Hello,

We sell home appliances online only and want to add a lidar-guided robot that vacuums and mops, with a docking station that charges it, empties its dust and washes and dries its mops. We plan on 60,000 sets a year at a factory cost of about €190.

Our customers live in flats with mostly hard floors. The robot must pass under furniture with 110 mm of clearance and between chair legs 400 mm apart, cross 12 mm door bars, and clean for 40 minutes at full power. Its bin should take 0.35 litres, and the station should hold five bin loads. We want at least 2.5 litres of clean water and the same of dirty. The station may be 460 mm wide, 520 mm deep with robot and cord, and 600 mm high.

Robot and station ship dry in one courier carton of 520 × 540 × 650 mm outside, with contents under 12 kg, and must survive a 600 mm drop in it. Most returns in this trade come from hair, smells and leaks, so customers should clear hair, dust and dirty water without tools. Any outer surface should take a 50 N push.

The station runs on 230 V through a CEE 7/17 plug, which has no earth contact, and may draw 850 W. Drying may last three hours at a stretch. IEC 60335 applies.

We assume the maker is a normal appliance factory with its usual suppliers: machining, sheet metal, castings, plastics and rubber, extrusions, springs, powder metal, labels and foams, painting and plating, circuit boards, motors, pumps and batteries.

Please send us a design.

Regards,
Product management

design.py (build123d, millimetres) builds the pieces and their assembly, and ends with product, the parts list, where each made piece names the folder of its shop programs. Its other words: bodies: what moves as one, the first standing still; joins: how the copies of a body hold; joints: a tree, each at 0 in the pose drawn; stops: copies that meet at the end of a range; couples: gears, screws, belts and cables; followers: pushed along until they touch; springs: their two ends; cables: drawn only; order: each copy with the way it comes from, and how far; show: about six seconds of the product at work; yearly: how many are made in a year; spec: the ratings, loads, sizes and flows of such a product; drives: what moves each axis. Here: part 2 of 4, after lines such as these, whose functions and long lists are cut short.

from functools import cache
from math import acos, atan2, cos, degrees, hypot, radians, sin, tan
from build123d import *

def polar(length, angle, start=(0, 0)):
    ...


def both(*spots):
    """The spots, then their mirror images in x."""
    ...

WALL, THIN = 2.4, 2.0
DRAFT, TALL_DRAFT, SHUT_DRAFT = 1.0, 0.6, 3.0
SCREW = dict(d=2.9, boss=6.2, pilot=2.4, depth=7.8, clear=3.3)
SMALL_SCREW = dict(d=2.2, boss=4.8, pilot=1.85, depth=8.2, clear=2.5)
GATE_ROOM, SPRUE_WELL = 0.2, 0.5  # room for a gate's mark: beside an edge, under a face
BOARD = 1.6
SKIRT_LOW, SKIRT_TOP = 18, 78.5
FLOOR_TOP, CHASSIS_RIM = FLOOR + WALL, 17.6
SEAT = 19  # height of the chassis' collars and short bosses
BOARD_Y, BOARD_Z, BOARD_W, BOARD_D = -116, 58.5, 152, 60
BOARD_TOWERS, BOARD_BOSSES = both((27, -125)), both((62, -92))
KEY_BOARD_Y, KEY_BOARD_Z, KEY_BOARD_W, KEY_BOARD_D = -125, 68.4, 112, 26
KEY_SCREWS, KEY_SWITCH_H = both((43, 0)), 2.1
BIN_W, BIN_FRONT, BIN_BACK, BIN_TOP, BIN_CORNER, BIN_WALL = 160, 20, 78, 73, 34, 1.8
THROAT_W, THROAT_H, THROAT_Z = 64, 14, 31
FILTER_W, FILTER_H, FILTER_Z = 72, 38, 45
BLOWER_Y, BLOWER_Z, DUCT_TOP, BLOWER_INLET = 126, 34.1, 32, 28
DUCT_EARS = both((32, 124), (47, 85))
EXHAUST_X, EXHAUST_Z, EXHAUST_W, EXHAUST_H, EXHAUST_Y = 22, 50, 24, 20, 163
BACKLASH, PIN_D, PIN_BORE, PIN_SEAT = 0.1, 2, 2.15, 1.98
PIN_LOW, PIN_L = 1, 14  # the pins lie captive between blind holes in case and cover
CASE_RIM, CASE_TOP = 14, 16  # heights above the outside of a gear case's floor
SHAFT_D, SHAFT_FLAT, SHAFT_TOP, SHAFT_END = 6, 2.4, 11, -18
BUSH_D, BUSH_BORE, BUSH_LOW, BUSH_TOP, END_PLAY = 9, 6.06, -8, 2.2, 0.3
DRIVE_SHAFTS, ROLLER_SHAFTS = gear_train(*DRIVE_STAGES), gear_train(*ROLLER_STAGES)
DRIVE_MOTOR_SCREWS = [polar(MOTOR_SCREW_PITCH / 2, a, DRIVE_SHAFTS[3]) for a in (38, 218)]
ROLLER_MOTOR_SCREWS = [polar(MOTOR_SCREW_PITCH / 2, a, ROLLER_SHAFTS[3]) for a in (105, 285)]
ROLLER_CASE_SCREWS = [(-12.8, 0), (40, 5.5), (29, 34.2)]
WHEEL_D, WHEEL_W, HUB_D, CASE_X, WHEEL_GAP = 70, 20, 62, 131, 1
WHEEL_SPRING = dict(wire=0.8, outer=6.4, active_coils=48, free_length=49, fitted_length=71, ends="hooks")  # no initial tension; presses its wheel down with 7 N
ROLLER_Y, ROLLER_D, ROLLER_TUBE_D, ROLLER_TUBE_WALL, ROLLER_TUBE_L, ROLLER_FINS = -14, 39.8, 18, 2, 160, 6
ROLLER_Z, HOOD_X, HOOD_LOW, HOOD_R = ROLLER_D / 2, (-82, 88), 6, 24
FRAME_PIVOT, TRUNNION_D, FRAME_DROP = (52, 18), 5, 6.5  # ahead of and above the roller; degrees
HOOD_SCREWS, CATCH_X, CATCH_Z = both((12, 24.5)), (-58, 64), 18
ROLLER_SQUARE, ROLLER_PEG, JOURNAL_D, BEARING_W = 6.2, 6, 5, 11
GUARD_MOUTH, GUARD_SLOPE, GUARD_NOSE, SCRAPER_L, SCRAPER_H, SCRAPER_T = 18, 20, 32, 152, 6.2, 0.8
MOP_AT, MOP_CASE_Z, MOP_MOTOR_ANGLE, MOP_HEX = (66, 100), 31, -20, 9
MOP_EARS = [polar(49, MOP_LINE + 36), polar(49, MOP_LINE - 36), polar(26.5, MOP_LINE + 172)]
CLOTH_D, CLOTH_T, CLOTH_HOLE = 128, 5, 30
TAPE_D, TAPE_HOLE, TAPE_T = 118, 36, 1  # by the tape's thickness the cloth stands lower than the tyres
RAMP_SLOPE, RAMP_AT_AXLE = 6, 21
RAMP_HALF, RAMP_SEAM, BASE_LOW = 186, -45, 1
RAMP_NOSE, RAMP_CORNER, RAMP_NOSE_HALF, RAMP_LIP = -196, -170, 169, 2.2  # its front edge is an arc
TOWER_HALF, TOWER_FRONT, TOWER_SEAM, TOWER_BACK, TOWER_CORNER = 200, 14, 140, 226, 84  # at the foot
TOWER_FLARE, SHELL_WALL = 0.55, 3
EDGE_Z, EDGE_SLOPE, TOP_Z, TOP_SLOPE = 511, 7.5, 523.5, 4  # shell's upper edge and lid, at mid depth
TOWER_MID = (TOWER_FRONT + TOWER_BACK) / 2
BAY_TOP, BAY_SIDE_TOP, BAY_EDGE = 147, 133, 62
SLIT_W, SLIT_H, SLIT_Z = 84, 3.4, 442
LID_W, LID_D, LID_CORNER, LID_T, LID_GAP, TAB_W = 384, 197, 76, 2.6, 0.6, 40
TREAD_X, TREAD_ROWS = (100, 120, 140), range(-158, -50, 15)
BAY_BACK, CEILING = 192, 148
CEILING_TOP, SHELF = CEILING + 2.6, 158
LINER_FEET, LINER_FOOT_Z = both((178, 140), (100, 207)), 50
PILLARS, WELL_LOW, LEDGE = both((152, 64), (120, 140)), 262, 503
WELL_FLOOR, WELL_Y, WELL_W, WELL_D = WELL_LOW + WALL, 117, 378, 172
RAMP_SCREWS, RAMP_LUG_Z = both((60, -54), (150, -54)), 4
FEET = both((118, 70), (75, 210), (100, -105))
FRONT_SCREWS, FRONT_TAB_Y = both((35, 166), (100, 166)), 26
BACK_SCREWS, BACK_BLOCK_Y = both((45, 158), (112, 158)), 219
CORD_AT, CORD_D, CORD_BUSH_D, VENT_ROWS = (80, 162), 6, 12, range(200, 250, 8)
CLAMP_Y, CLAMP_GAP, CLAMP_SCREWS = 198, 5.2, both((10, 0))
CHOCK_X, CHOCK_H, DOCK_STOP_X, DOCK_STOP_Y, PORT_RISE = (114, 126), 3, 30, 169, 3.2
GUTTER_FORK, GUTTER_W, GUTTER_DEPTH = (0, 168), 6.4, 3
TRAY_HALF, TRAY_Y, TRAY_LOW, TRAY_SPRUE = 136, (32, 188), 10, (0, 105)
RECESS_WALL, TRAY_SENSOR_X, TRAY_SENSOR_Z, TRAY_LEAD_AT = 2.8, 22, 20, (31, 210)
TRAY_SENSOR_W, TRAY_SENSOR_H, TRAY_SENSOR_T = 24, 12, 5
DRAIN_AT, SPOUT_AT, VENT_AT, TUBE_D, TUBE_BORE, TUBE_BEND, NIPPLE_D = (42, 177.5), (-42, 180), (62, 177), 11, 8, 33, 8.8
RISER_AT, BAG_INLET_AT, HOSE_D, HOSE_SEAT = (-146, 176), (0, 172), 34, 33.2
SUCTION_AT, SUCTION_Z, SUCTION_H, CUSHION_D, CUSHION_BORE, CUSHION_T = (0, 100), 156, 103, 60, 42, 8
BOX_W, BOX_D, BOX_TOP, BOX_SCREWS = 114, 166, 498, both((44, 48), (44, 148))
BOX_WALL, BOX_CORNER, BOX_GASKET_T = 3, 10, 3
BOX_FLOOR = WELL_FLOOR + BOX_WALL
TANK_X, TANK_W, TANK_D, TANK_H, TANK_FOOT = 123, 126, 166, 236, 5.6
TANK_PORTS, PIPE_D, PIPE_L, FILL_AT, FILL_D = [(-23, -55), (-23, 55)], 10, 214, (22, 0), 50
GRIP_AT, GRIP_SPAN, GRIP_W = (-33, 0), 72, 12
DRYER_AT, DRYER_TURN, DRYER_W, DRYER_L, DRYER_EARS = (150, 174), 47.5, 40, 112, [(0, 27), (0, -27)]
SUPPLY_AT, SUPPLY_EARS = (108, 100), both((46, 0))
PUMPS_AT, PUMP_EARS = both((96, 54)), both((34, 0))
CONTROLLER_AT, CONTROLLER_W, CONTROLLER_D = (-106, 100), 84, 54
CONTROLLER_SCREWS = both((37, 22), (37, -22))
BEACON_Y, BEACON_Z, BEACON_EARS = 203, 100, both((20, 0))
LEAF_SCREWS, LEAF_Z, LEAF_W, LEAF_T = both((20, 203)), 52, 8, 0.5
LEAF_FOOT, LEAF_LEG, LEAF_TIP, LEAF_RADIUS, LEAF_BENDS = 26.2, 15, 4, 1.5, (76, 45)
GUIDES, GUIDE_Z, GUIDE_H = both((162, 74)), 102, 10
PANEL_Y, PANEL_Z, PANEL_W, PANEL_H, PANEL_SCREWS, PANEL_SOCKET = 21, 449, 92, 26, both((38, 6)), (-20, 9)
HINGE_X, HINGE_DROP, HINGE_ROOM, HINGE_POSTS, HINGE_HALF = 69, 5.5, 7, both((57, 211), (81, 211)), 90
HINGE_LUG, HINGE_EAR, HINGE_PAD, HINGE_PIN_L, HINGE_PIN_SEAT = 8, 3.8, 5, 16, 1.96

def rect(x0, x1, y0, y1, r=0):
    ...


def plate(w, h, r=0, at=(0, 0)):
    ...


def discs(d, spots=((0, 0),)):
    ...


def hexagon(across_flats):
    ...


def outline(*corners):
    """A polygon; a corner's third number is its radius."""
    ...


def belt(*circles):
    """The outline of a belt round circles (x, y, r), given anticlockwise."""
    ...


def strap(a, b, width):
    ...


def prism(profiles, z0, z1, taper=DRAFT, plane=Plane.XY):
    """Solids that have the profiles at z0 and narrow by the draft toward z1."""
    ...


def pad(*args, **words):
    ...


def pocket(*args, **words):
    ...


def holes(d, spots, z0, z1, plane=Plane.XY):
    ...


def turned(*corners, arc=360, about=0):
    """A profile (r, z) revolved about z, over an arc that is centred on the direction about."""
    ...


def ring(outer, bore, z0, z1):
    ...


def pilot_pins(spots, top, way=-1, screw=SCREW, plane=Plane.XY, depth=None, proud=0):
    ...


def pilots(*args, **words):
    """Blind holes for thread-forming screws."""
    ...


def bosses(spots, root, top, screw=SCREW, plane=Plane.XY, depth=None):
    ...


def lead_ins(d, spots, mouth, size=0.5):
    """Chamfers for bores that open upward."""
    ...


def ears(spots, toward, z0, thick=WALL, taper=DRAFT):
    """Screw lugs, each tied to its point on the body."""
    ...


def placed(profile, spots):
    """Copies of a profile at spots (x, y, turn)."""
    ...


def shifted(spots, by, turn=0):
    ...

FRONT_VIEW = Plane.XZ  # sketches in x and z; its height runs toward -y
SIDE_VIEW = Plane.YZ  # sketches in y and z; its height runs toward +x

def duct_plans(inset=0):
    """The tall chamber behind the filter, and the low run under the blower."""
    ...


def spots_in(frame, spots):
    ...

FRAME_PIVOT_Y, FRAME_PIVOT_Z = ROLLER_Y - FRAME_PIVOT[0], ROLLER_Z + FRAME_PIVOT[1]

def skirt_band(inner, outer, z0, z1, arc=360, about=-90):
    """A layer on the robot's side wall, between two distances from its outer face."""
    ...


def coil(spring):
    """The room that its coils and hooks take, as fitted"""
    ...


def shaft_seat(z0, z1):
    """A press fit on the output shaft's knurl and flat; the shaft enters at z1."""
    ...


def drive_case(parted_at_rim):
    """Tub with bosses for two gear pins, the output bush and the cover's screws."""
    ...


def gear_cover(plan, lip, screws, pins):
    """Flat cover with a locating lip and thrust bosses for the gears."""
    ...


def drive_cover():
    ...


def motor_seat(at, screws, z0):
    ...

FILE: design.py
def make_wheel_spring():
    return coil(WHEEL_SPRING)


# ================================================================ Robot: mop drives

def make_mop_gearcase():
    with BuildPart() as case:
        add(drive_case(False))
        inward = [(0.7 * x + 0.3 * a, 0.7 * y + 0.3 * b) for (x, y), (a, b) in zip(MOP_EARS, (DRIVE_SHAFTS[2], DRIVE_SHAFTS[2], (0, 0)))]
        ears(MOP_EARS, inward, 0, THIN)
    return case.part


def make_mop_gear_cover():
    with BuildPart() as cover:
        add(drive_cover())
        motor_seat(DRIVE_SHAFTS[3], DRIVE_MOTOR_SCREWS, CASE_RIM)
    return cover.part


def make_mop_coupler():
    """Pressed on the output shaft; the disc's hexagon plugs in from below."""
    top, low = BUSH_LOW - END_PLAY, CLOTH_T + THIN + 0.6 - MOP_CASE_Z
    with BuildPart() as coupler:
        pad(discs(14), low, SHAFT_END + THIN)
        pad(discs(11), SHAFT_END, top)
        pocket(hexagon(MOP_HEX + 0.2), low, SHAFT_END, TALL_DRAFT)
        shaft_seat(SHAFT_END, top)
    return coupler.part


def make_mop_disc():
    """Origin on the floor. A ring centres the cloth, which hangs on the hook tape."""
    top, stem_top = CLOTH_T + THIN, MOP_CASE_Z + SHAFT_END
    with BuildPart() as disc:
        pad(discs(CLOTH_D - 8), CLOTH_T, top)
        pad(discs(CLOTH_HOLE - 0.6) - discs(CLOTH_HOLE - 4), CLOTH_T, 2, 0)
        pad(placed(rect(12, CLOTH_D / 2 - 8, -0.7, 0.7), [(0, 0, a) for a in range(0, 360, 45)]), top, top + 1.6)
        pad(hexagon(MOP_HEX), top, stem_top, TALL_DRAFT)
        holes(6.04, [(0, 0)], stem_top - 2, stem_top)
        pocket(discs(5), CLOTH_T, stem_top - 3.5)
    return disc.part


def make_hook_tape():
    with BuildPart() as tape:
        add(ring(TAPE_D, TAPE_HOLE, 0, TAPE_T))
    return tape.part


def make_mop_cloth():
    with BuildPart() as cloth:
        add(ring(CLOTH_D, CLOTH_HOLE, 0, CLOTH_T))
    return cloth.part


# ================================================================ Robot: roller module

def hood_section(r, low):
    """An arch over the roller, in y and z."""
    return belt((ROLLER_Y, ROLLER_Z, r), (ROLLER_Y, -ROLLER_Z, r + 0.7)) & rect(-60, 40, low, 60)


def throat_opening():
    return prism(plate(THROAT_W, THROAT_H, 4, (0, THROAT_Z)), -8, -30, -DRAFT, FRONT_VIEW)


def make_roller_hood():
    x0, x1 = HOOD_X
    with BuildPart() as hood:
        pad(hood_section(HOOD_R, HOOD_LOW), x0, x1, 0, SIDE_VIEW)
        pad(rect(-THROAT_W / 2 - 5, THROAT_W / 2 + 5, ROLLER_Y, 12, 2), HOOD_LOW, 43, TALL_DRAFT)
        pad([rect(x - 6, x + 6, ROLLER_Y + way * (HOOD_R - 1), ROLLER_Y + way * (HOOD_R + 1.6)) for x in CATCH_X for way in (-1, 1)], HOOD_LOW, CATCH_Z, TALL_DRAFT)
        for u, v in HOOD_SCREWS:
            lug = belt((ROLLER_Y + u, ROLLER_Z + v, 2.5), (ROLLER_Y + u, ROLLER_Z + 14, 2.8))
            for end, way in ((x0, 1), (x1, -1)):
                add(prism(lug, end, end + way * 11, 0, SIDE_VIEW)[0] & prism(rect(end - way * 2, end + way * 10.5, -60, 40), 20, 60)[0])
                pilots([(ROLLER_Y + u, ROLLER_Z + v)], end, way, SMALL_SCREW, SIDE_VIEW)
        pocket(hood_section(HOOD_R - THIN, HOOD_LOW), x0, x1, 0, SIDE_VIEW)
        pocket(rect(-THROAT_W / 2 - 3, THROAT_W / 2 + 3, ROLLER_Y + 2, 10, 1), HOOD_LOW, 41, TALL_DRAFT)
        add(throat_opening(), mode=Mode.SUBTRACT)
    return hood.part


def frame_side_plan():
    """Seen from the gear end: origin on the roller's axis, x forward."""
    low = HOOD_LOW - ROLLER_Z
    u, v = FRAME_PIVOT
    return outline((-HOOD_R, low), (HOOD_R, low), (u + 5, v - 3, 4), (u + 5, v + 5, 4), (34, 28.5), (-16, 28.5, 4), (-HOOD_R, 14, 10))


def roller_case_plan(inset=0):
    roller, idler, first, motor = ROLLER_SHAFTS
    return belt((*roller, 12.4 - inset), (*idler, 14 - inset), (*motor, 13.2 - inset), (*first, 15.4 - inset))


def make_roller_gearcase():
    """Closes one end of the hood and carries the motor, gears and one trunnion."""
    roller, idler, first, motor = ROLLER_SHAFTS
    with BuildPart() as case:
        pad([frame_side_plan(), roller_case_plan(-0.4), discs(6.4, ROLLER_CASE_SCREWS)], THIN, 0)
        pad(roller_case_plan(), CASE_RIM, THIN, -TALL_DRAFT)
        pocket(roller_case_plan(THIN), CASE_RIM, THIN, TALL_DRAFT)
        bosses(ROLLER_CASE_SCREWS, 1, CASE_RIM, SMALL_SCREW, depth=CASE_RIM - THIN)
        pad(discs(12.6), 1, 8.9)
        pad(discs(5, [first]), 1, 4.4)
        pad(discs(5, [idler]), 1, 2.4)
        pad(discs(TRUNNION_D, [FRAME_PIVOT]), 0, -8, TALL_DRAFT)
        pocket(discs(9.2), 8.9, 0, TALL_DRAFT)
        holes(2, [FRAME_PIVOT], THIN, -6)
        holes(PIN_SEAT, [first, idler], PIN_LOW, 5)
        holes(SMALL_SCREW["clear"], HOOD_SCREWS, 0, THIN)
        motor_seat(motor, ROLLER_MOTOR_SCREWS, 0)
    return case.part


def make_roller_gear_cover():
    with BuildPart() as cover:
        add(gear_cover(roller_case_plan(), roller_case_plan(THIN + 0.1) - roller_case_plan(THIN + 1.3), ROLLER_CASE_SCREWS, ROLLER_SHAFTS[1:3]))
        pad(discs(4.5), CASE_RIM, CASE_RIM - 4)
        pocket(discs(2), CASE_TOP, CASE_RIM - 2.5)
    return cover.part


def make_roller_end_plate():
    """Carries the other trunnion, the slot for the roller's bearing, and the tail that lands on the chassis."""
    drop, tail = radians(FRAME_DROP), 39
    tail_low = FRAME_PIVOT[1] - (FRAME_PIVOT_Z - FLOOR_TOP - (FRAME_PIVOT[0] + tail) * sin(drop)) / cos(drop)
    with BuildPart() as side:
        pad([frame_side_plan(), outline((-tail, tail_low), (-20, tail_low), (-20, 14), (-tail, tail_low + 4))], 0, -THIN, 0)
        pad(discs(TRUNNION_D, [FRAME_PIVOT]), 0, 8, TALL_DRAFT)
        holes(2, [FRAME_PIVOT], -THIN, 6)
        pocket(rect(-BEARING_W / 2 - 0.1, BEARING_W / 2 + 0.1, -20, BEARING_W / 2 + 0.1), 0, -THIN, 0)
        holes(SMALL_SCREW["clear"], HOOD_SCREWS, 0, -THIN)
    return side.part


def make_roller_bearing():
    """Lifts out with the roller; the guard keeps it in its slot."""
    low = HOOD_LOW - ROLLER_Z
    with BuildPart() as bearing:
        pad(rect(-8, 8, low, 8, 2), 0, 2.4, 0)
        pad(rect(-BEARING_W / 2, BEARING_W / 2, low, BEARING_W / 2), 0, -3, 0)
        pocket(rect(-3.7, 3.7, low + 1.8, -5, 1), -3, 0.4)
        holes(JOURNAL_D + 0.2, [(0, 0)], -3, 2.4)
    return bearing.part


def make_roller_tube():
    with BuildPart() as tube:
        add(ring(ROLLER_TUBE_D, ROLLER_TUBE_D - 2 * ROLLER_TUBE_WALL, 0, ROLLER_TUBE_L))
    return tube.part


def roller_sleeve_corners():
    """A sleeve with thin fins that lean back."""
    root, tip, step = ROLLER_TUBE_D / 2 + 1.6, ROLLER_D / 2, 360 / ROLLER_FINS
    fin = [(root, -5), (tip, 10), (tip, 13.5), (root, 5), (root, 17.5), (root, 30), (root, 42.5)]
    return [polar(r, a + k * step - 12) for k in range(ROLLER_FINS) for r, a in fin]


def make_roller_sleeve():
    with BuildPart() as sleeve:
        pad(outline(*roller_sleeve_corners()) - discs(ROLLER_TUBE_D - 0.4), 0, ROLLER_TUBE_L, 0)
    return sleeve.part


def roller_plug():
    with BuildPart() as plug:
        pad(discs(26), 0, -3)
        pad(discs(ROLLER_TUBE_D - 2 * ROLLER_TUBE_WALL - 0.04), 0, 3, 0)
        pad(discs(ROLLER_TUBE_D - 2 * ROLLER_TUBE_WALL - 0.04), 3, 10)
    return plug.part


def make_roller_drive_plug():
    with BuildPart() as plug:
        add(roller_plug())
        pocket(plate(ROLLER_SQUARE + 0.05, ROLLER_SQUARE + 0.05), -3, 8, TALL_DRAFT)
    return plug.part


def make_roller_idle_plug():
    with BuildPart() as plug:
        add(roller_plug())
        pad(discs(JOURNAL_D), -3, -9, TALL_DRAFT)
        pocket(discs(10), 10, -0.6)
        pocket(discs(2), 0, -7)
    return plug.part


CATCH_W, CATCH_T, BARB = 8, 1.4, 0.6
CATCH_FACE = HOOD_R + 1.7


def catch_windows():
    """The steel that forms the underside of each barb: a ramp of 45 degrees, which lets go at a firm pull."""
    ramp = lambda way: outline(*((ROLLER_Y + way * (CATCH_FACE + dy), z) for dy, z in ((-2, -1), (1, -1), (1, CATCH_Z - 1.1), (-2, CATCH_Z + 1.9))))
    return [prism(rect(x - CATCH_W / 2, x + CATCH_W / 2, ROLLER_Y + way * (CATCH_FACE - 1.6), ROLLER_Y + way * CATCH_FACE), CATCH_Z + 2, 0, -TALL_DRAFT)[0]
            & prism(ramp(way), x - CATCH_W, x + CATCH_W, 0, SIDE_VIEW)[0] for x in CATCH_X for way in (-1, 1)]


def make_roller_guard():
    """Snaps under the hood; its sloping nose rides over thresholds, and four teeth keep cords out."""
    x0, x1 = HOOD_X
    with BuildPart() as guard:
        pad(rect(x0, x1 + 3, ROLLER_Y - 28, ROLLER_Y + 28, 3), HOOD_LOW, HOOD_LOW - WALL, 20)
        nose = ((26, HOOD_LOW), (29, HOOD_LOW), (GUARD_NOSE, HOOD_LOW + 1.4), (GUARD_NOSE, HOOD_LOW), (27.5, HOOD_LOW - WALL), (26, HOOD_LOW - WALL))
        pad(outline(*((ROLLER_Y - ahead, z) for ahead, z in nose)), x0 + 4, x1 - 3, 0, SIDE_VIEW)
        pocket(rect(x0 + 4, x1 - 6, ROLLER_Y - GUARD_MOUTH, ROLLER_Y + GUARD_MOUTH, 3), HOOD_LOW - WALL, HOOD_LOW, -GUARD_SLOPE)
        pad([rect(x - 1.2, x + 1.2, ROLLER_Y - 21, ROLLER_Y - 15) for x in (-48, -14, 20, 54)], HOOD_LOW, HOOD_LOW - WALL, 0)
        for x in CATCH_X:
            for way in (-1, 1):
                hook = [(0, HOOD_LOW), (CATCH_T + 0.2, HOOD_LOW), (CATCH_T - 0.1, CATCH_Z + 3.4), (0.3, CATCH_Z + 3.4), (-BARB - 0.2, CATCH_Z + 1.1), (-BARB - 0.2, HOOD_LOW)]
                body = prism(outline(*((ROLLER_Y + way * (CATCH_FACE + dy), z) for dy, z in hook)), x - CATCH_W, x + CATCH_W, 0, SIDE_VIEW)[0]
                add(body & prism(plate(CATCH_W, 80, 0, (x, ROLLER_Y)), HOOD_LOW, 30, TALL_DRAFT)[0])
        add(catch_windows(), mode=Mode.SUBTRACT)
    return guard.part


def make_scraper():
    """Closes the gap behind the roller like a dustpan's lip."""
    with BuildPart() as blade:
        pad(plate(SCRAPER_L, SCRAPER_H, 0.5), 0, SCRAPER_T, 0)
    return blade.part


def make_roller_bellows():
    """A soft funnel from the hood's throat to the bin."""
    with BuildPart() as bellows:
        pad(plate(THROAT_W + 6, THROAT_H + 6, 5), 0, 9, -18)
        pocket(plate(THROAT_W + 4.4, THROAT_H + 4.4, 4.2), 1.4, 9, -18)
        pocket(plate(THROAT_W, THROAT_H, 4), 0, 1.4, 0)
    return bellows.part


# ================================================================ Robot: dust path

def bin_plan(inset=0):
    x, front, back = BIN_W / 2 - inset, BIN_FRONT + inset, BIN_BACK - inset
    return outline((-x, front, 6 - inset), (x, front, 6 - inset), (x, back, BIN_CORNER - inset), (-x, back, BIN_CORNER - inset))


def bin_openings():
    return [*prism(plate(THROAT_W, THROAT_H, 4, (0, THROAT_Z)), -BIN_FRONT - 4, 0, -DRAFT, FRONT_VIEW),
            *prism(plate(FILTER_W + 7.2, FILTER_H + 7.2, 1, (0, FILTER_Z)), -BIN_BACK + 4, -100, -DRAFT, FRONT_VIEW)]


def make_dust_bin():
    """The filter plugs into its back and is its door."""
    with BuildPart() as tub:
        pad(bin_plan(), BIN_TOP, FLOOR_TOP, TALL_DRAFT)
        pocket(bin_plan(BIN_WALL), BIN_TOP, FLOOR_TOP + BIN_WALL, TALL_DRAFT)
        for side in (-1, 1):  # stops for the filter
            x = side * (FILTER_W / 2 + 4.1)
            pad([rect(x, x + side * 2.2, BIN_BACK - 13, BIN_BACK - 1.4), rect(x - side * 3, x + side, BIN_BACK - 13, BIN_BACK - 10.6)], FLOOR_TOP + 1, 60, TALL_DRAFT)
        pad(rect(-FILTER_W / 2 - 6, FILTER_W / 2 + 6, BIN_BACK - 9, BIN_BACK - 7.2), FLOOR_TOP + 1, FILTER_Z - FILTER_H / 2 - 4)
        add(bin_openings(), mode=Mode.SUBTRACT)
    return tub.part


def make_bin_lid():
    """Welded on the bin; two finger wells leave a bar to lift it by."""
    wells = [plate(26, 22, 6, (x, 42)) for x in (-19, 19)]
    with BuildPart() as lid:
        pad(bin_plan(), BIN_TOP, BIN_TOP + THIN)
        pad(bin_plan(BIN_WALL + 0.15) - bin_plan(BIN_WALL + 1.5), BIN_TOP, BIN_TOP - 3, 0)
        pad([plate(29.6, 25.6, 7.8, (x, 42)) for x in (-19, 19)], BIN_TOP + 1, BIN_TOP - 10)
        pocket(wells, BIN_TOP + THIN, BIN_TOP - 8.2)
    return lid.part


def make_bin_gasket():
    with BuildPart() as gasket:
        pad(plate(FILTER_W + 11, FILTER_H + 12, 3) - plate(FILTER_W, FILTER_H, 3), 0, 3, 0)
    return gasket.part


def duct_opening():
    return prism(plate(FILTER_W, FILTER_H, 3, (0, FILTER_Z)), -BIN_BACK - 5, -60, -DRAFT, FRONT_VIEW)


def make_suction_duct():
    with BuildPart() as duct:
        tall, *low = duct_plans()
        pad(tall, SEAT, 71, TALL_DRAFT)
        pad(low, SEAT, DUCT_TOP, TALL_DRAFT)
        ears(DUCT_EARS, [(x * 0.82, y) for x, y in DUCT_EARS], SEAT)
        tall, *low = duct_plans(THIN - 0.3)
        pocket(tall, SEAT, 69, TALL_DRAFT)
        pocket(low, SEAT, DUCT_TOP - THIN, TALL_DRAFT)
        holes(BLOWER_INLET, [(0, BLOWER_Y)], DUCT_TOP - THIN, DUCT_TOP)
        add(duct_opening(), mode=Mode.SUBTRACT)
    return duct.part


def make_blower_seat():
    with BuildPart() as seat:
        add(ring(BLOWER_INLET + 16, BLOWER_INLET, 0, 3))
    return seat.part


def make_exhaust_duct():
    """A rubber sleeve from the blower's nozzle to the slots in the rear cover."""
    at = (EXHAUST_X, EXHAUST_Z)
    with BuildPart() as duct:
        pad(plate(EXHAUST_W + 3, EXHAUST_H + 3, 3.5, at), 3 - EXHAUST_Y, -180, 0, FRONT_VIEW)
        pocket(plate(EXHAUST_W - 0.3, EXHAUST_H - 0.3, 2, at), 3 - EXHAUST_Y, -180, 0, FRONT_VIEW)
        add(skirt_band(-40, -WALL, SKIRT_LOW, SKIRT_TOP, 60, 90), mode=Mode.INTERSECT)
    return duct.part


def main_board_corners():
    w, d = BOARD_W / 2, BOARD_D / 2
    return [(-w, d), (-w, 14 - d), (14 - w, -d), (w - 14, -d), (w, 14 - d), (w, d)]


def bare_board(plan, screws, d=3.2):
    with BuildPart() as board:
        pad(plan, 0, BOARD, 0)
        holes(d, screws, 0, BOARD)
    return board.part


MAIN_BOARD_HOLES = shifted(BOARD_TOWERS + BOARD_BOSSES, (0, -BOARD_Y))


def make_main_board():
    return bare_board(outline(*main_board_corners()), MAIN_BOARD_HOLES)


def make_key_board():
    return bare_board(plate(KEY_BOARD_W, KEY_BOARD_D), KEY_SCREWS, 2.7)


# ================================================================ Station: base and bay

def sloped(z, slope, y=0):
    """A plane that rises toward the back."""
    return Plane((0, y, z), (1, 0, 0), (0, -sin(radians(slope)), cos(radians(slope))))


RAMP_PLANE = sloped(RAMP_AT_AXLE, RAMP_SLOPE)
EDGE_PLANE = sloped(EDGE_Z, EDGE_SLOPE, TOWER_MID)
TOP_PLANE = sloped(TOP_Z, TOP_SLOPE, TOWER_MID)


def ramp_z(y):
    return RAMP_AT_AXLE + y * tan(radians(RAMP_SLOPE))


def under(plane, solids, depth=0):
    return [solid.split(plane.offset(-depth), Keep.BOTTOM) for solid in solids]


def tower_plan(inset=0, slope=None):
    """The tower's outline at its foot; with a slope, stretched to lie in that plane about the tower's middle."""
    half, r = TOWER_HALF - inset, TOWER_CORNER - inset
    lay = (lambda y: y) if slope is None else (lambda y: (y - TOWER_MID) / cos(radians(slope)))
    front, seam, back = lay(TOWER_FRONT + inset), lay(TOWER_SEAM), lay(TOWER_BACK - inset)
    return outline((-half + 1.7, front, r), (half - 1.7, front, r), (half, seam), (half - 1.1, back, r), (-half + 1.1, back, r), (-half, seam))


def flare(z):
    return z * tan(radians(TOWER_FLARE))


def base_plans(inset=0):
    return [tower_plan(SHELL_WALL + 0.4 + inset), rect(inset - RAMP_HALF, RAMP_HALF - inset, RAMP_SEAM + inset, 90)]


def tray_plan(inset=0):
    half, (y0, y1) = TRAY_HALF - inset, (TRAY_Y[0] + inset, TRAY_Y[1] - inset)
    return outline((-half, y0, 50 - inset), (half, y0, 50 - inset), (half, y1, 90 - inset), (-half, y1, 90 - inset))


def dust_channel(inset=0):
    """From the slot under the robot's roller, round the tray, to the riser."""
    i = inset
    return outline((86 - i, -34 + i, 6), (86 - i, 8 - i, 6), (-145 - i, 8 - i, 14 + i), (-145 - i, 132 + i / 3, 20), (-121 - i, 168, 20), (-132 - i * 0.7, 200 - i, 12),
                   (-162 + i / 2, 196 - i, 14), (-181 + i, 152, 30), (-181 + i, -34 + i, 30 - i))


CHANNEL_LOW = 3.5


def foot_rings(spots):
    return discs(12.4, spots) - discs(9, spots)


def make_station_base():
    """Its top is the slope that the robot stands on."""
    with BuildPart() as base:
        add(under(RAMP_PLANE, prism(base_plans(), BASE_LOW, 60)))
        add(under(RAMP_PLANE, prism(base_plans(WALL), BASE_LOW, 60), 2.6), mode=Mode.SUBTRACT)
        # Tray recess, dust channel, ribs, foot posts and screw bosses
        add(under(RAMP_PLANE, prism(tray_plan(-RECESS_WALL), TRAY_LOW - WALL, 60, -DRAFT), 1))
        add(under(RAMP_PLANE, prism(dust_channel() - dust_channel(1.6), CHANNEL_LOW, 60, -TALL_DRAFT), 1))
        add(under(RAMP_PLANE, prism([plate(1.4, 80, 0, (x, -4)) for x in (100, 120, 140)] + [plate(1.4, 23, 0, (x, 19)) for x in (-120, -60, 0, 60)], CHANNEL_LOW + 0.5, 60, -TALL_DRAFT), 1))
        add(under(RAMP_PLANE, prism(foot_rings(FEET[:2] + FEET[3:5]), 3, 60, -TALL_DRAFT), 1))
        pad(discs(7, [(0, 100)]), TRAY_LOW - 1, BASE_LOW, 3)
        pocket(tray_plan(-0.4), TRAY_LOW, 60, -DRAFT)
        pocket(discs(9, [TRAY_SPRUE]), TRAY_LOW, TRAY_LOW - SPRUE_WELL, 20)
        # The tray sensor slides up between two ribs against a third; its lead leaves through the top
        for dx, dz in (*both((TRAY_SENSOR_W / 2 + 1.1, -TRAY_SENSOR_H / 2)), (0, TRAY_SENSOR_H / 2)):
            add(under(RAMP_PLANE, prism(plate(1.4, 4, 0, (TRAY_SENSOR_X + dx, TRAY_Y[1] + RECESS_WALL + 1.5)), TRAY_SENSOR_Z + dz, 60, -TALL_DRAFT), 1))
        pocket(discs(7, [TRAY_LEAD_AT]), 30, 50, -DRAFT)
        # The roller's guard settles on a raised port; chocks keep the wheels from rolling down
        pad(rect(HOOD_X[0] - 5.5, HOOD_X[1] + 3.5, ROLLER_Y - 26.5, ROLLER_Y + 33, 16), -0.2, PORT_RISE, 62, RAMP_PLANE)
        pocket(rect(HOOD_X[0] + 3, HOOD_X[1] - 5, ROLLER_Y - 17, ROLLER_Y + 19, 8), 10, 30, -DRAFT)
        touch = -((WHEEL_D - CHOCK_H) * CHOCK_H) ** 0.5 - 0.1
        chock = outline((touch - 13, -0.5), (touch + 1.5, -0.5), (touch, CHOCK_H), (touch - 1, CHOCK_H))
        add([RAMP_PLANE.location * prism(chock, x - 1, x + 1, 0, SIDE_VIEW)[0] for x, _ in both(*((x, 0) for x in CHOCK_X))])
        pad(discs(HOSE_D + 4.4, [RISER_AT]), 54, ramp_z(RISER_AT[1]) - 3, -DRAFT)
        pocket(discs(HOSE_SEAT, [RISER_AT]), 44, 54, -TALL_DRAFT)
        pocket(discs(HOSE_D - 4, [RISER_AT]), 44, 20, -DRAFT)
        for x, y in LINER_FEET:
            bosses([(x, y)], ramp_z(y) - 1.3, LINER_FOOT_Z)
        bosses(LEAF_SCREWS, ramp_z(LEAF_SCREWS[0][1]) - 1.3, LEAF_Z, depth=9)
        ears(RAMP_SCREWS, [(x, RAMP_SEAM - 2) for x, _ in RAMP_SCREWS], RAMP_LUG_Z, taper=0)
    return base.part


def make_channel_cover():
    with BuildPart() as cover:
        pad(dust_channel(), CHANNEL_LOW, CHANNEL_LOW - THIN)
        pad(dust_channel(1.8) - dust_channel(3), CHANNEL_LOW, CHANNEL_LOW + 1.2, 0)
    return cover.part


def ramp_plan(inset=0):
    seam, corner = RAMP_SEAM - 0.2 - inset, RAMP_CORNER + inset
    with BuildSketch() as plan:
        with BuildLine():
            sides = Polyline((RAMP_NOSE_HALF - inset, corner), (RAMP_HALF - inset, seam), (inset - RAMP_HALF, seam), (inset - RAMP_NOSE_HALF, corner))
            ThreePointArc(sides @ 1, (0, RAMP_NOSE + inset), sides @ 0)
        make_face()
        fillet(plan.vertices().group_by(Axis.Y)[0], 28 - inset)
    return plan.sketch


def ramp_notches():
    return [solid for x, _ in RAMP_SCREWS for solid in prism(rect(x - 4.4, x + 4.4, RAMP_SEAM - 4, RAMP_SEAM + 3), RAMP_LUG_Z + WALL, -5, -SHUT_DRAFT)]


def make_ramp():
    with BuildPart() as ramp:
        pad(ramp_plan(), BASE_LOW, 30, 4)
        side = outline((RAMP_NOSE - 1, 0), (0, 0), (0, RAMP_AT_AXLE), (RAMP_CORNER, ramp_z(RAMP_CORNER)), (RAMP_NOSE - 1, RAMP_LIP))
        add(prism(side, -TOWER_HALF, TOWER_HALF, 0, SIDE_VIEW), mode=Mode.INTERSECT)
        add(under(RAMP_PLANE, prism(ramp_plan(WALL + 0.4), BASE_LOW, 30, 4), 2.6), mode=Mode.SUBTRACT)
        treads = [plate(12, 3.2, 1.4, spot) for spot in both(*((x, y) for x in TREAD_X for y in TREAD_ROWS))]
        pad(treads, -0.2, 0.8, 25, RAMP_PLANE)
        # Ribs, foot pads and screw bosses
        add(under(RAMP_PLANE, prism([plate(1.4, 100, 0, (x, -97)) for x in (-122, -40, 0, 40, 122)], BASE_LOW + 0.5, 30, -TALL_DRAFT), 1))
        add(under(RAMP_PLANE, prism(foot_rings([FEET[2], FEET[5]]), 3, 30, -TALL_DRAFT), 1))
        add(under(RAMP_PLANE, prism(discs(SCREW["boss"], RAMP_SCREWS), RAMP_LUG_Z + WALL, 30, -DRAFT), 1))
        pilots(RAMP_SCREWS, RAMP_LUG_Z + WALL, 1)
        add(ramp_notches(), mode=Mode.SUBTRACT)
    return ramp.part


WASH_AT = (MOP_AT[0], MOP_AT[1] * cos(radians(RAMP_SLOPE)))
GUTTER_ANGLE = degrees(atan2(GUTTER_FORK[1] - WASH_AT[1], -WASH_AT[0]))


def gutter_plan(width):
    """From a cup under the spout to the middle, where it forks and runs downhill under each cloth."""
    head = (0, SPOUT_AT[1])
    runs = [(SPOUT_AT, head), (head, GUTTER_FORK), *((GUTTER_FORK, end) for end in both(polar(20, GUTTER_ANGLE, WASH_AT)))]
    return discs(width + 4, [SPOUT_AT]) + [strap(a, b, width) for a, b in runs]


def make_wash_tray():
    """The gutters overflow into the cloths, which turn on the ribs; the water then drains to the strainer"""
    ribs = [(side * WASH_AT[0], WASH_AT[1], 90 + side * (GUTTER_ANGLE + a - 90)) for side in (1, -1) for a in (120, 240)]
    with BuildPart() as tray:
        pad(tray_plan(), TRAY_LOW, 60, -DRAFT)
        pocket(tray_plan(THIN), TRAY_LOW + THIN, 60, -DRAFT)
        pad(placed(rect(20, 58, -1.1, 1.1, 1), ribs), TRAY_LOW + 1, 50, TALL_DRAFT)
        pad(gutter_plan(GUTTER_W + 4.6), TRAY_LOW + 1, 50, TALL_DRAFT)
        pad(rect(SPOUT_AT[0], GUTTER_W / 2 + 1, SPOUT_AT[1], TRAY_Y[1] - 0.8), TRAY_LOW + 1, 50, TALL_DRAFT)
        add([solid.split(RAMP_PLANE.offset(-GUTTER_DEPTH), Keep.TOP) for solid in prism(gutter_plan(GUTTER_W + 0.4), 50, 20)], mode=Mode.SUBTRACT)
        add(under(RAMP_PLANE, prism(gutter_plan(GUTTER_W + 0.6), TRAY_LOW, 50, TALL_DRAFT), GUTTER_DEPTH + THIN), mode=Mode.SUBTRACT)
        pad(discs(7, [DRAIN_AT]) - discs(4, [DRAIN_AT]), TRAY_LOW + 1, TRAY_LOW + THIN + 1)
        split(bisect_by=RAMP_PLANE, keep=Keep.BOTTOM)
    return tray.part


def strainer_slots():
    return prism(placed(rect(4.5, 12, -0.8, 0.8), [(0, 0, a) for a in range(0, 360, 45)]), 6, -1, -SHUT_DRAFT)


def make_strainer():
    """Foot of the drain hose"""
    with BuildPart() as strainer:
        pad(discs(15.6), 0, 10)
        pad(discs(NIPPLE_D), 9, 20, TALL_DRAFT)
        pocket(discs(12.4), 0, 8.2)
        pocket(discs(5.6), 8, 20, TALL_DRAFT)
        add(strainer_slots(), mode=Mode.SUBTRACT)
    return strainer.part


def bay_wall_plan():
    def line(out):
        return [(RAMP_HALF + out, BAY_EDGE + 8), (RAMP_HALF + out, 104 + out * 0.45, 40 + out), (90 + out * 0.4, BAY_BACK + out, 40 + out)]
    path = lambda out: line(out) + both(*line(out))[:2:-1]
    return outline(*path(-0.9), *path(2.7)[::-1])


def liner_openings():
    """The beacon's window, and the pilot holes for the back shell."""
    return [*prism(plate(24, 10, 3, (0, BEACON_Z)), 3 - BAY_BACK, -260, -DRAFT, FRONT_VIEW),
            *pilot_pins(BACK_SCREWS, -BACK_BLOCK_Y, 1, plane=FRONT_VIEW, proud=30)]


def make_bay_liner():
    """The bay's wall and ceiling; the ceiling is the shelf for the station's works"""
    shelf_screws = [*shifted(SUPPLY_EARS, SUPPLY_AT), *(spot for at in PUMPS_AT for spot in shifted(PUMP_EARS, at)), *shifted(CONTROLLER_SCREWS, CONTROLLER_AT),
                    *shifted(BEACON_EARS, (0, BEACON_Y)), *shifted(DRYER_EARS, DRYER_AT, DRYER_TURN)]
    with BuildPart() as liner:
        pad(bay_wall_plan(), CEILING + 1, 20, 0.55)
        split(bisect_by=RAMP_PLANE, keep=Keep.TOP)
        pocket([plate(LEAF_W + 0.4, 14, 0, (x, BAY_BACK)) for x, _ in LEAF_SCREWS], LEAF_Z + 5, 20, -SHUT_DRAFT)
        pocket(placed(plate(20, DRYER_W - 8, 0, (-26, 0)), [(*DRYER_AT, DRYER_TURN)]), 64, 20, -SHUT_DRAFT)
        pad(tower_plan(SHELL_WALL + 0.5 - flare(CEILING)), CEILING, CEILING_TOP)
        # The docking robot stops on two ribs, before it can overbend the contact leaves
        pad([rect(x - 1.8, x + 1.8, DOCK_STOP_Y, BAY_BACK + 1) for x in (DOCK_STOP_X, -DOCK_STOP_X)], CEILING + 1, LEAF_Z + 2, 0.55)
        # Legs on the base, pillars for the tank well, posts for the guide rollers
        pad(discs(13, LINER_FEET), LINER_FOOT_Z, CEILING + 1, -TALL_DRAFT)
        pocket(discs(9, LINER_FEET), LINER_FOOT_Z + WALL, CEILING_TOP, -TALL_DRAFT)
        holes(SCREW["clear"], LINER_FEET, LINER_FOOT_Z, LINER_FOOT_Z + WALL)
        pad(discs(13, PILLARS), WELL_LOW - 7.4, CEILING + 1, -TALL_DRAFT)
        pocket(discs(9, PILLARS), WELL_LOW - 9.6, CEILING, -TALL_DRAFT)
        bosses(PILLARS, WELL_LOW - 8, WELL_LOW)
        pad(discs(8, GUIDES), GUIDE_Z + GUIDE_H + 0.2, CEILING + 1, -TALL_DRAFT)
        pad([rect(x, side * RAMP_HALF, y - 1, y + 1) for side, (x, y) in zip(SIDES, GUIDES)], GUIDE_Z + GUIDE_H + 0.2, CEILING + 1, -TALL_DRAFT)
        pad(discs(5.6, GUIDES), GUIDE_Z + GUIDE_H + 1, GUIDE_Z - 0.1, TALL_DRAFT)
        pocket(discs(4.4, GUIDES), GUIDE_Z + GUIDE_H + 2, CEILING_TOP, -TALL_DRAFT)
        pilots(GUIDES, GUIDE_Z - 0.1, 1, depth=9)
        # Shelf
        bosses(shelf_screws, CEILING + 1, SHELF, depth=9)
        bosses(shifted(CLAMP_SCREWS, (CORD_AT[0], CLAMP_Y)), CEILING + 1, CORD_AT[1] + CLAMP_GAP / 2)
        pad(plate(16, 2, 0, (CORD_AT[0], CLAMP_Y)), CEILING + 1, CORD_AT[1] - CLAMP_GAP / 2)
        pad(discs(67, [SUCTION_AT]) - discs(62.6, [SUCTION_AT]) - plate(20, 12.2, 0, (SUCTION_AT[0] + 32, SUCTION_AT[1])), CEILING + 1, SUCTION_Z + 7)
        pad([rect(x - 6, x + 6, FRONT_TAB_Y, FRONT_TAB_Y + 2.6) for x, _ in FRONT_SCREWS], CEILING + 1, FRONT_SCREWS[0][1] + 4, TALL_DRAFT)
        pocket([belt((x, z, 1.65), (x, z + 8, 1.9)) for x, z in FRONT_SCREWS], 1 - FRONT_TAB_Y, -4 - FRONT_TAB_Y, 0, FRONT_VIEW)
        pad([rect(x - 2.9, x + 2.9, BACK_BLOCK_Y - 9.6, BACK_BLOCK_Y + 0.1) for x, _ in BACK_SCREWS], CEILING + 1, BACK_SCREWS[0][1] + 3, TALL_DRAFT)
        pocket([discs(HOSE_D + 2, [RISER_AT]), discs(TUBE_D + 0.2, [DRAIN_AT, SPOUT_AT, VENT_AT]), discs(7, both((30, 208))), plate(29, 11, 1, (0, BEACON_Y)),
                *placed(plate(DRYER_W + 1, DRYER_W + 1, 4), [(*DRYER_AT, DRYER_TURN)])], CEILING, CEILING_TOP, -DRAFT)
        add(liner_openings(), mode=Mode.SUBTRACT)
    return liner.part


def make_cord_clamp():
    """Squeezes the mains cord on a rib of the shelf"""
    with BuildPart() as clamp:
        pad(strap(*CLAMP_SCREWS, 9), 0, WALL)
        holes(SCREW["clear"], CLAMP_SCREWS, 0, WALL)
    return clamp.part


def make_guide_roller():
    with BuildPart() as roller:
        add(turned((2.95, 0), (4.3, 0), (4.6, GUIDE_H / 2), (4.3, GUIDE_H), (2.95, GUIDE_H)))
    return roller.part


LEAF_TAIL = 4


def make_contact_leaf():
    """Origin at its screw; the knee presses on the robot's contact"""
    mid = LEAF_RADIUS + LEAF_T / 2
    with BuildPart() as leaf:
        with BuildSketch(SIDE_VIEW):
            with BuildLine():
                end = Line((LEAF_TAIL, LEAF_T / 2), (-LEAF_FOOT, LEAF_T / 2))
                for angle, length in zip(LEAF_BENDS, (LEAF_LEG, LEAF_TIP)):
                    bend = JernArc(end @ 1, end % 1, mid, -angle)
                    end = Line(bend @ 1, bend @ 1 + bend % 1 * length)
            trace(line_width=LEAF_T)
        extrude(amount=LEAF_W / 2, both=True)
        holes(SCREW["clear"], [(0, 0)], 0, LEAF_T)
    return leaf.part


def dryer_outlet():
    return prism(plate(DRYER_W - 12, 13, 2, (0, 8.6 - DRYER_L)), 5 - DRYER_W / 2, -40, -DRAFT, SIDE_VIEW)


def dryer_notch():
    """The way in for the heater's cable."""
    return prism(plate(8, 6, 0, (-DRYER_W / 2, 0)), WALL, -4, SHUT_DRAFT)[0]

def make_dryer_duct():
    """Hangs from the shelf: the fan's screws also hold the heater in its mouth; its outlet faces the tray"""
    with BuildPart() as duct:
        pad(plate(DRYER_W, DRYER_W, 4), WALL, -DRYER_L, TALL_DRAFT)
        pad(strap(*DRYER_EARS, 9), WALL, 0)
        holes(SCREW["clear"], DRYER_EARS, 0, WALL)
        pocket(plate(DRYER_W - 2 * THIN, DRYER_W - 2 * THIN, 2), WALL, THIN - DRYER_L, TALL_DRAFT)
        add(dryer_notch(), mode=Mode.SUBTRACT)
        add(dryer_outlet(), mode=Mode.SUBTRACT)
    return duct.part


# ================================================================ Station: tower

@cache
def tower_body(inset):
    """The tower up to the shell's sloping edge; the foot rises a little from the seam, for draft."""
    foot = outline((TOWER_SEAM, BASE_LOW), (260, BASE_LOW + 1.3), (260, 600), (0, 600), (0, BASE_LOW + 1.5))
    return under(EDGE_PLANE, prism(tower_plan(inset), 0, 560, -TOWER_FLARE))[0] & prism(foot, -250, 250, 0, SIDE_VIEW)[0]


def make_front_shell():
    with BuildPart() as shell:
        add(tower_body(0))
        add(tower_body(SHELL_WALL), mode=Mode.SUBTRACT)
        split(bisect_by=FRONT_VIEW.offset(-TOWER_SEAM), keep=Keep.TOP)
        pocket(outline((0, -5), (BAY_EDGE, -5), (BAY_EDGE, BAY_SIDE_TOP, 8), (19, BAY_TOP - 0.3), (0, BAY_TOP + 0.3)), -250, 250, 0, SIDE_VIEW)
        pocket(plate(SLIT_W, SLIT_H, 1.6, (0, SLIT_Z)), -20, 0, -TALL_DRAFT, FRONT_VIEW)
        wall = lambda z: flare(z) - TOWER_FRONT - 1.4
        bosses(FRONT_SCREWS, wall(FRONT_SCREWS[0][1]), -FRONT_TAB_Y - 0.15, plane=FRONT_VIEW, depth=9)
        bosses(shifted(PANEL_SCREWS, (0, PANEL_Z)), wall(PANEL_Z), BOARD - PANEL_Y, SMALL_SCREW, FRONT_VIEW, 6)
    return shell.part


def make_back_shell():
    """With vents, the cord's hole and four screw cups"""
    with BuildPart() as shell:
        add(tower_body(0))
        add(tower_body(SHELL_WALL), mode=Mode.SUBTRACT)
        split(bisect_by=FRONT_VIEW.offset(-TOWER_SEAM - 0.2), keep=Keep.BOTTOM)
        pad(discs(10.6, BACK_SCREWS), -BACK_BLOCK_Y, -TOWER_BACK, -DRAFT, FRONT_VIEW)
        pocket(discs(6.6, BACK_SCREWS), -BACK_BLOCK_Y - WALL, -240, -DRAFT, FRONT_VIEW)
        holes(SCREW["clear"], BACK_SCREWS, -BACK_BLOCK_Y, -240, FRONT_VIEW)
        pocket([plate(50, 3.4, 1.6, (x, z)) for x in (-60, 0, 60) for z in VENT_ROWS], -220, -240, -DRAFT, FRONT_VIEW)
        holes(CORD_BUSH_D, [CORD_AT], -220, -240, FRONT_VIEW)
    return shell.part


SLIT_FRAME = Pos(0, TOWER_FRONT + SHELL_WALL - flare(SLIT_Z), SLIT_Z) * Rot(X=90 + TOWER_FLARE)


def make_light_guide():
    """Its nose lies a little deep in the slit."""
    with BuildPart() as guide:
        pad(plate(SLIT_W + 6, SLIT_H + 6, 2), 0, -THIN)
        pad(plate(SLIT_W, SLIT_H, 1.6), 0, 1.8)
    return guide.part


def top_band(inset, drop):
    """The wedge between the shell's edge and the lid, bulging outward."""
    out = -flare(EDGE_Z)
    slope = (EDGE_SLOPE + TOP_SLOPE) / 2
    sections = [EDGE_PLANE * tower_plan(out + inset, EDGE_SLOPE),
                sloped((EDGE_Z + TOP_Z - drop) / 2, slope, TOWER_MID) * tower_plan(out + inset + 3, slope),
                TOP_PLANE.offset(-drop) * tower_plan(out + 9 + inset * 0.6, TOP_SLOPE)]
    return Solid.make_loft([section.wire() for section in sections])


def well_plan(inset=0):
    return plate(WELL_W - 2 * inset, WELL_D - 2 * inset, LID_CORNER - inset, (0, WELL_Y))


def recess_plan(inset=0):
    half = LID_W / 2 + LID_GAP - inset
    return rect(-half, half, TOWER_MID - LID_D / 2 + inset, HINGE_AT.Y - HINGE_ROOM - inset, LID_CORNER + LID_GAP - inset)


def hinge_recess_plan(inset=0):
    return rect(inset - HINGE_HALF - LID_GAP, HINGE_HALF + LID_GAP - inset, WELL_Y, LID_STOP.Y - inset, 0.6 - inset)


LID_HALF = LID_D / 2 / cos(radians(TOP_SLOPE))
LID_AXIS = (LID_HALF - HINGE_ROOM, -HINGE_DROP)
HINGE_AT = TOP_PLANE.from_local_coords((0, *LID_AXIS))
LID_STOP = TOP_PLANE.from_local_coords((0, LID_HALF, 0))  # the edge that the open lid leans on
HINGE_BAR_Z, HINGE_FRONT = HINGE_AT.Z - 10, HINGE_AT.Y - 8
LID_SWING = 2 * degrees(atan2(HINGE_ROOM, HINGE_DROP))
TANK_FRAMES = [Pos(TANK_X, WELL_Y, WELL_FLOOR), Pos(-TANK_X, WELL_Y, WELL_FLOOR) * Rot(Z=180)]
PORT_SPOTS = [spot for frame in TANK_FRAMES for spot in spots_in(frame, TANK_PORTS)]


def make_tank_well():
    """The black top band and, in one piece with it, the well for tanks and dust bag."""
    shell_in, lip = SHELL_WALL + 0.3 - flare(EDGE_Z), 5
    ribs = [plate(1.6, 300, 0, (x, TOWER_MID)) for x in (-100, -60, 60, 100)] + [plate(500, 1.6, 0, (0, y)) for y in (112, 134)]
    with BuildPart() as well:
        add(top_band(0, 0))
        hollow = top_band(WALL + 0.2, WALL).cut(*prism(ribs, 480, 560, -0.55), *prism(plate(TAB_W + 6, 30, 0, (0, -LID_HALF)), -LID_T - WALL, 5, 0, TOP_PLANE))
        add(hollow, mode=Mode.SUBTRACT)
        tabs = prism(tower_plan(shell_in), 540, 480, TALL_DRAFT)[0].split(EDGE_PLANE.offset(-lip), Keep.TOP).split(EDGE_PLANE.offset(0.5), Keep.BOTTOM)
        add([rib & tabs for rib in prism(ribs, 480, 560, -0.55)])  # tabs inside the shells' edge
        add(under(TOP_PLANE, prism([recess_plan(-WALL), hinge_recess_plan(-WALL)], 540, LEDGE - WALL, TALL_DRAFT), 1))
        pad(well_plan(-WALL), LEDGE, WELL_LOW, TALL_DRAFT)
        pocket(recess_plan(), 540, LEDGE, TALL_DRAFT)
        pocket(hinge_recess_plan(), LID_STOP.Z, LEDGE, TALL_DRAFT)
        pocket(plate(TAB_W + 1.2, 24, 3, (0, -LID_HALF)), -LID_T, 5, -12, TOP_PLANE)
        # Well
        pocket(well_plan(), LEDGE, WELL_FLOOR, TALL_DRAFT)
        pad([rect(x - 1, x + 1, HINGE_FRONT, LID_STOP.Y + 1) for x, _ in HINGE_POSTS], LEDGE - 1, HINGE_BAR_Z, TALL_DRAFT)
        pad([plate(24, 2, 0, at) for at in both((HINGE_X, HINGE_FRONT + 1))], LEDGE - 1, HINGE_BAR_Z, TALL_DRAFT)
        bosses(HINGE_POSTS, LEDGE - 1, HINGE_BAR_Z, depth=10)
        holes(SCREW["clear"], PILLARS + BOX_SCREWS, WELL_LOW, WELL_FLOOR)
        holes(12, PORT_SPOTS, WELL_LOW, WELL_FLOOR)
        pocket(discs(8, both((TANK_X, WELL_Y))), WELL_FLOOR, WELL_FLOOR - SPRUE_WELL, 20)  # room for the tanks' sprue marks
        holes(HOSE_D + 1, [BAG_INLET_AT], WELL_LOW, WELL_FLOOR)
        holes(CUSHION_D + 2, [SUCTION_AT], WELL_LOW, WELL_FLOOR)
        pad([plate(1.6, WELL_D - 3, 0, at) for at in both((BOX_W / 2 + 1.3, WELL_Y))], WELL_FLOOR - 1, WELL_FLOOR + 8)  # keep spilt water from the motor
    return well.part


def make_station_lid():
    """Origin in the middle of its top face; a tab lies in the band's finger notch."""
    axis, nose = LID_AXIS, -75
    with BuildPart() as lid:
        pad(rect(-LID_W / 2, LID_W / 2, LID_GAP - LID_HALF, axis[0] - HINGE_ROOM - 1.6, LID_CORNER), -LID_T, 0, 6)
        pad(rect(-HINGE_HALF, HINGE_HALF, 0, axis[0] + 2, 3), -LID_T, 0)
        pad(rect(-TAB_W / 2, TAB_W / 2, -LID_HALF - 5, 4 - LID_HALF, 3), -LID_T, 0, 6)
        pad([plate(LID_W - 50, LID_D - 60, LID_CORNER - 25, (0, -7)) - plate(LID_W - 53, LID_D - 63, LID_CORNER - 26.5, (0, -7))], -LID_T, -LID_T - 4)
        for x in (-HINGE_X, HINGE_X):  # hinge lugs, which run on across the lid as pairs of ribs
            lug = outline((axis[0] + 2, -LID_T), (axis[0] + 1.8, axis[1] - 2.8, 1.5), (axis[0] - 9, axis[1] - 4.1, 4), (axis[0] - 17, -LID_T - 10.5, 8),
                          (nose, -LID_T - 3.6), (nose - 0.1, -LID_T))
            add(prism(lug, x - HINGE_LUG, x + HINGE_LUG, 0, SIDE_VIEW)[0] & prism(plate(HINGE_LUG, 400, 0, (x, 0)), -LID_T, -15)[0])
            pocket([rect(x - 2.4, x + 2.4, nose + 1.4, axis[0] - 14), rect(x - 1.3, x + 1.3, 0, axis[0] - 3.5)], -15, -LID_T)
            holes(PIN_BORE, [axis], x - HINGE_LUG, x + HINGE_LUG, SIDE_VIEW)
    return lid.part


def make_hinge_bar():
    """Origin on the hinge's axis. Pads and gussets take the lever of the open lid"""
    low, front = HINGE_BAR_Z - HINGE_AT.Z, HINGE_FRONT - HINGE_AT.Y
    screws = shifted(HINGE_POSTS, (0, -HINGE_AT.Y))
    with BuildPart() as bar:
        pad(rect(-HINGE_X, HINGE_X, front + 2, 2.4), low, low + 3)
        pad([rect(x - 17, x + 17, front, 4.4, 2) for x in (HINGE_X, -HINGE_X)], low, low + HINGE_PAD)
        for x, _ in both(*((HINGE_X + way * (HINGE_PIN_L - HINGE_EAR) / 2, 0) for way in (-1, 1))):
            add(prism(belt((0, 0, 2.4), (-2.5, low + HINGE_PAD - 0.5, 5)) & rect(front, 5, low + 1, 5), x - 3, x + 3, 0, SIDE_VIEW)[0] & prism(plate(HINGE_EAR, 20, 0, (x, 0)), low, 5)[0])
        holes(HINGE_PIN_SEAT, [(0, 0)], -100, 100, SIDE_VIEW)
        holes(SCREW["clear"], screws, low, low + HINGE_PAD)
    return bar.part


# ================================================================ Station: tanks and dust bag

def tank_plan(inset=0):
    x, y, big = TANK_W / 2 - inset, TANK_D / 2 - inset, LID_CORNER - 3 - inset
    return outline((-x, -y, 10 - inset), (x, -y, big), (x, y, big), (-x, y, 10 - inset))


TANK_SOCKET_TOP = TANK_FOOT + THIN + 8


def make_water_tank():
    """One shape for clean and dirty water; two spigots plug into the well's ports."""
    with BuildPart() as tank:
        pad(tank_plan(), TANK_H, TANK_FOOT, TALL_DRAFT)
        pocket(tank_plan(THIN), TANK_H, TANK_FOOT + THIN, TALL_DRAFT)
        pad(discs(9.2, TANK_PORTS), TANK_FOOT + 1, 0)
        pad(discs(4.8, [(0, 0), (40, 0), (-50, 70), (-50, -70)]), TANK_FOOT + 1, 0, 3)
        pad(discs(PIPE_D + 4, TANK_PORTS), TANK_FOOT + 1, TANK_SOCKET_TOP)
        holes(PIPE_D - 0.08, TANK_PORTS, TANK_FOOT + THIN, TANK_SOCKET_TOP)
        lead_ins(PIPE_D, TANK_PORTS, TANK_SOCKET_TOP, 0.8)
        holes(6, TANK_PORTS, 0, TANK_FOOT + THIN)
    return tank.part


def make_tank_lid():
    """Welded on; it has the filling hole, and a well for the fingers under the grip."""
    with BuildPart() as lid:
        pad(tank_plan(), 0, THIN)
        pad(tank_plan(THIN + 0.1) - tank_plan(THIN + 1.5), 0, -3, 0)
        pad(plate(49.6, GRIP_SPAN + 3.6, 9.8, GRIP_AT), 1, -30)
        pocket(plate(46, GRIP_SPAN, 8, GRIP_AT), THIN, -28.2)
        pad([plate(1.4, PIPE_D - 0.4, 0, port) for port in TANK_PORTS], 1, TANK_FOOT + THIN + PIPE_L + 0.3 - TANK_H)  # keep the standpipes down in their sockets
        pad(discs(FILL_D + 3.6, [FILL_AT]), 1, -4)
        pocket(discs(FILL_D, [FILL_AT]), THIN, -4, TALL_DRAFT)
    return lid.part


def make_tank_grip():
    """A channel, welded across the lid's well."""
    with BuildPart() as grip:
        pad(plate(GRIP_W + 2, GRIP_SPAN + 16, 3), 0, WALL)
        pad(plate(GRIP_W, GRIP_SPAN - 1, 3) - plate(GRIP_W - 4, GRIP_SPAN - 5, 1), 0, -8)
    return grip.part


def make_tank_cap():
    r = FILL_D / 2
    with BuildPart() as cap:
        add(turned((0, THIN), (0, 0), (r - 1.8, 0), (r - 1.8, -5), (r - 0.2, -5), (r + 0.5, -4), (r + 0.6, 0), (r + 4, 0), (r + 4, THIN)))
        pad(plate(30, 3, 1.4), 1, 7, 3)
    return cap.part


def make_standpipe():
    with BuildPart() as pipe:
        add(ring(PIPE_D, PIPE_D - 2.4, 0, PIPE_L))
    return pipe.part


def make_tank_port():
    """A silicone socket that a lip keeps in the well's floor, with the hose's nipple under it."""
    with BuildPart() as port:
        add(turned((4, 4.2), (4.8, 5), (8.5, 5), (8.5, 0), (6.3, 0), (6.3, -WALL), (6.9, -WALL), (6.9, -WALL - 0.8), (NIPPLE_D / 2, -6), (NIPPLE_D / 2, -14), (2.6, -14), (2.6, -4), (4, -1)))
    return port.part


def box_plan(inset=0):
    return plate(BOX_W - 2 * inset, BOX_D - 2 * inset, BOX_CORNER - inset, (0, WELL_Y))


def make_bag_box():
    """The hose enters through a socket in its floor; the motor draws through a grille, from which ribs keep the bag."""
    floor = BOX_FLOOR
    with BuildPart() as box:
        pad(box_plan(), BOX_TOP, WELL_FLOOR, TALL_DRAFT)
        pad(box_plan(-2), BOX_TOP, BOX_TOP - BOX_WALL)
        pocket(box_plan(BOX_WALL), BOX_TOP, floor, TALL_DRAFT)
        pad([plate(1.8, 104, 0, at) for at in both((10.5, 96), (28, 96))], floor - 1, floor + 7.4)
        pad(discs(HOSE_D + 4, [BAG_INLET_AT]), floor - 1, floor + 16)
        pocket(discs(HOSE_SEAT, [BAG_INLET_AT]), floor + 8, WELL_FLOOR, -TALL_DRAFT)
        pocket(discs(HOSE_D - 4, [BAG_INLET_AT]), floor + 16, floor + 8)
        pocket([plate(4, length, 1.9, (x, SUCTION_AT[1])) for x, length in ((-14, 20), (-7, 32), (0, 36), (7, 32), (14, 20))], floor, WELL_FLOOR)
        pad(discs(SCREW["boss"], BOX_SCREWS), floor - 1, floor + 7.4)
        pilots(BOX_SCREWS, WELL_FLOOR, 1)
    return box.part


def make_bag_lid():
    """Lies on its gasket; the suction pulls it down until its rim lands on the box, which squeezes the foam by a third."""
    with BuildPart() as lid:
        pad(box_plan(-2), 0, BOX_WALL)
        pad(box_plan(-2) - box_plan(-0.4), 0, 1 - BOX_GASKET_T, 0)
        pad(box_plan(BOX_WALL + 0.3) - box_plan(BOX_WALL + 2.3), 0, -8)
        pad(plate(2, 50, 0.9, (0, WELL_Y)), 1, 11)
    return lid.part


BOX_GASKET = (-0.2, BOX_WALL + 0.1)  # its edges, from the box's outer face


def make_bag_gasket():
    with BuildPart() as gasket:
        pad(Pos(0, -WELL_Y) * (box_plan(BOX_GASKET[0]) - box_plan(BOX_GASKET[1])), 0, BOX_GASKET_T, 0)
    return gasket.part


def make_motor_cushion():
    """One under the suction motor, one as its seal against the bag box; each is squeezed by a third."""
    with BuildPart() as cushion:
        add(ring(CUSHION_D, CUSHION_BORE, 0, CUSHION_T))
    return cushion.part


def make_station_board():
    return bare_board(plate(CONTROLLER_W, CONTROLLER_D), CONTROLLER_SCREWS)


def make_light_board():
    return bare_board(plate(PANEL_W, PANEL_H), PANEL_SCREWS, 2.7)


# ================================================================ Bought parts, to their outside sizes

@cache
def tapping_screw(d, length, head_d=None):
    r, head, high = d / 2, (head_d or 1.9 * d) / 2, 0.83 * d
    with BuildPart() as screw:
        add(turned((0, -length), (0.1 * d, -length), (r, 0.8 * d - length), (r, 0), (head, 0), *([(head, 0.8), (0.95 * d, 0.8)] if head_d else []), (0.95 * d, 0.58 * high), (0.62 * d, high), (0, high)))
        pocket([plate(d, d / 5), plate(d / 5, d)], high, high - 0.4 * d, 0)
    return screw.part


def countersunk_screw():
    with BuildPart() as screw:
        add(turned((0, -9.5), (0.3, -9.5), (1.45, -7.2), (1.45, -1.45), (2.75, -0.15), (2.75, 0), (0, 0)))
        pocket([plate(2.9, 0.6), plate(0.6, 2.9)], 0, -1, 0)
    return screw.part


def motor_screw():
    return turned((0, -5), (0.75, -5), (1, -4.76), (1, 0), (2, 0), (2, 0.72), (1.2, 1.6), (0, 1.6))


def dowel(d, length):
    c = d / 10
    return turned((0, 0), (d / 2 - c, 0), (d / 2, c), (d / 2, length - c), (d / 2 - c, length), (0, length))


def magnet():
    return turned((0, 0), (2.85, 0), (3, 0.2), (3, 1.8), (2.85, 2), (0, 2))
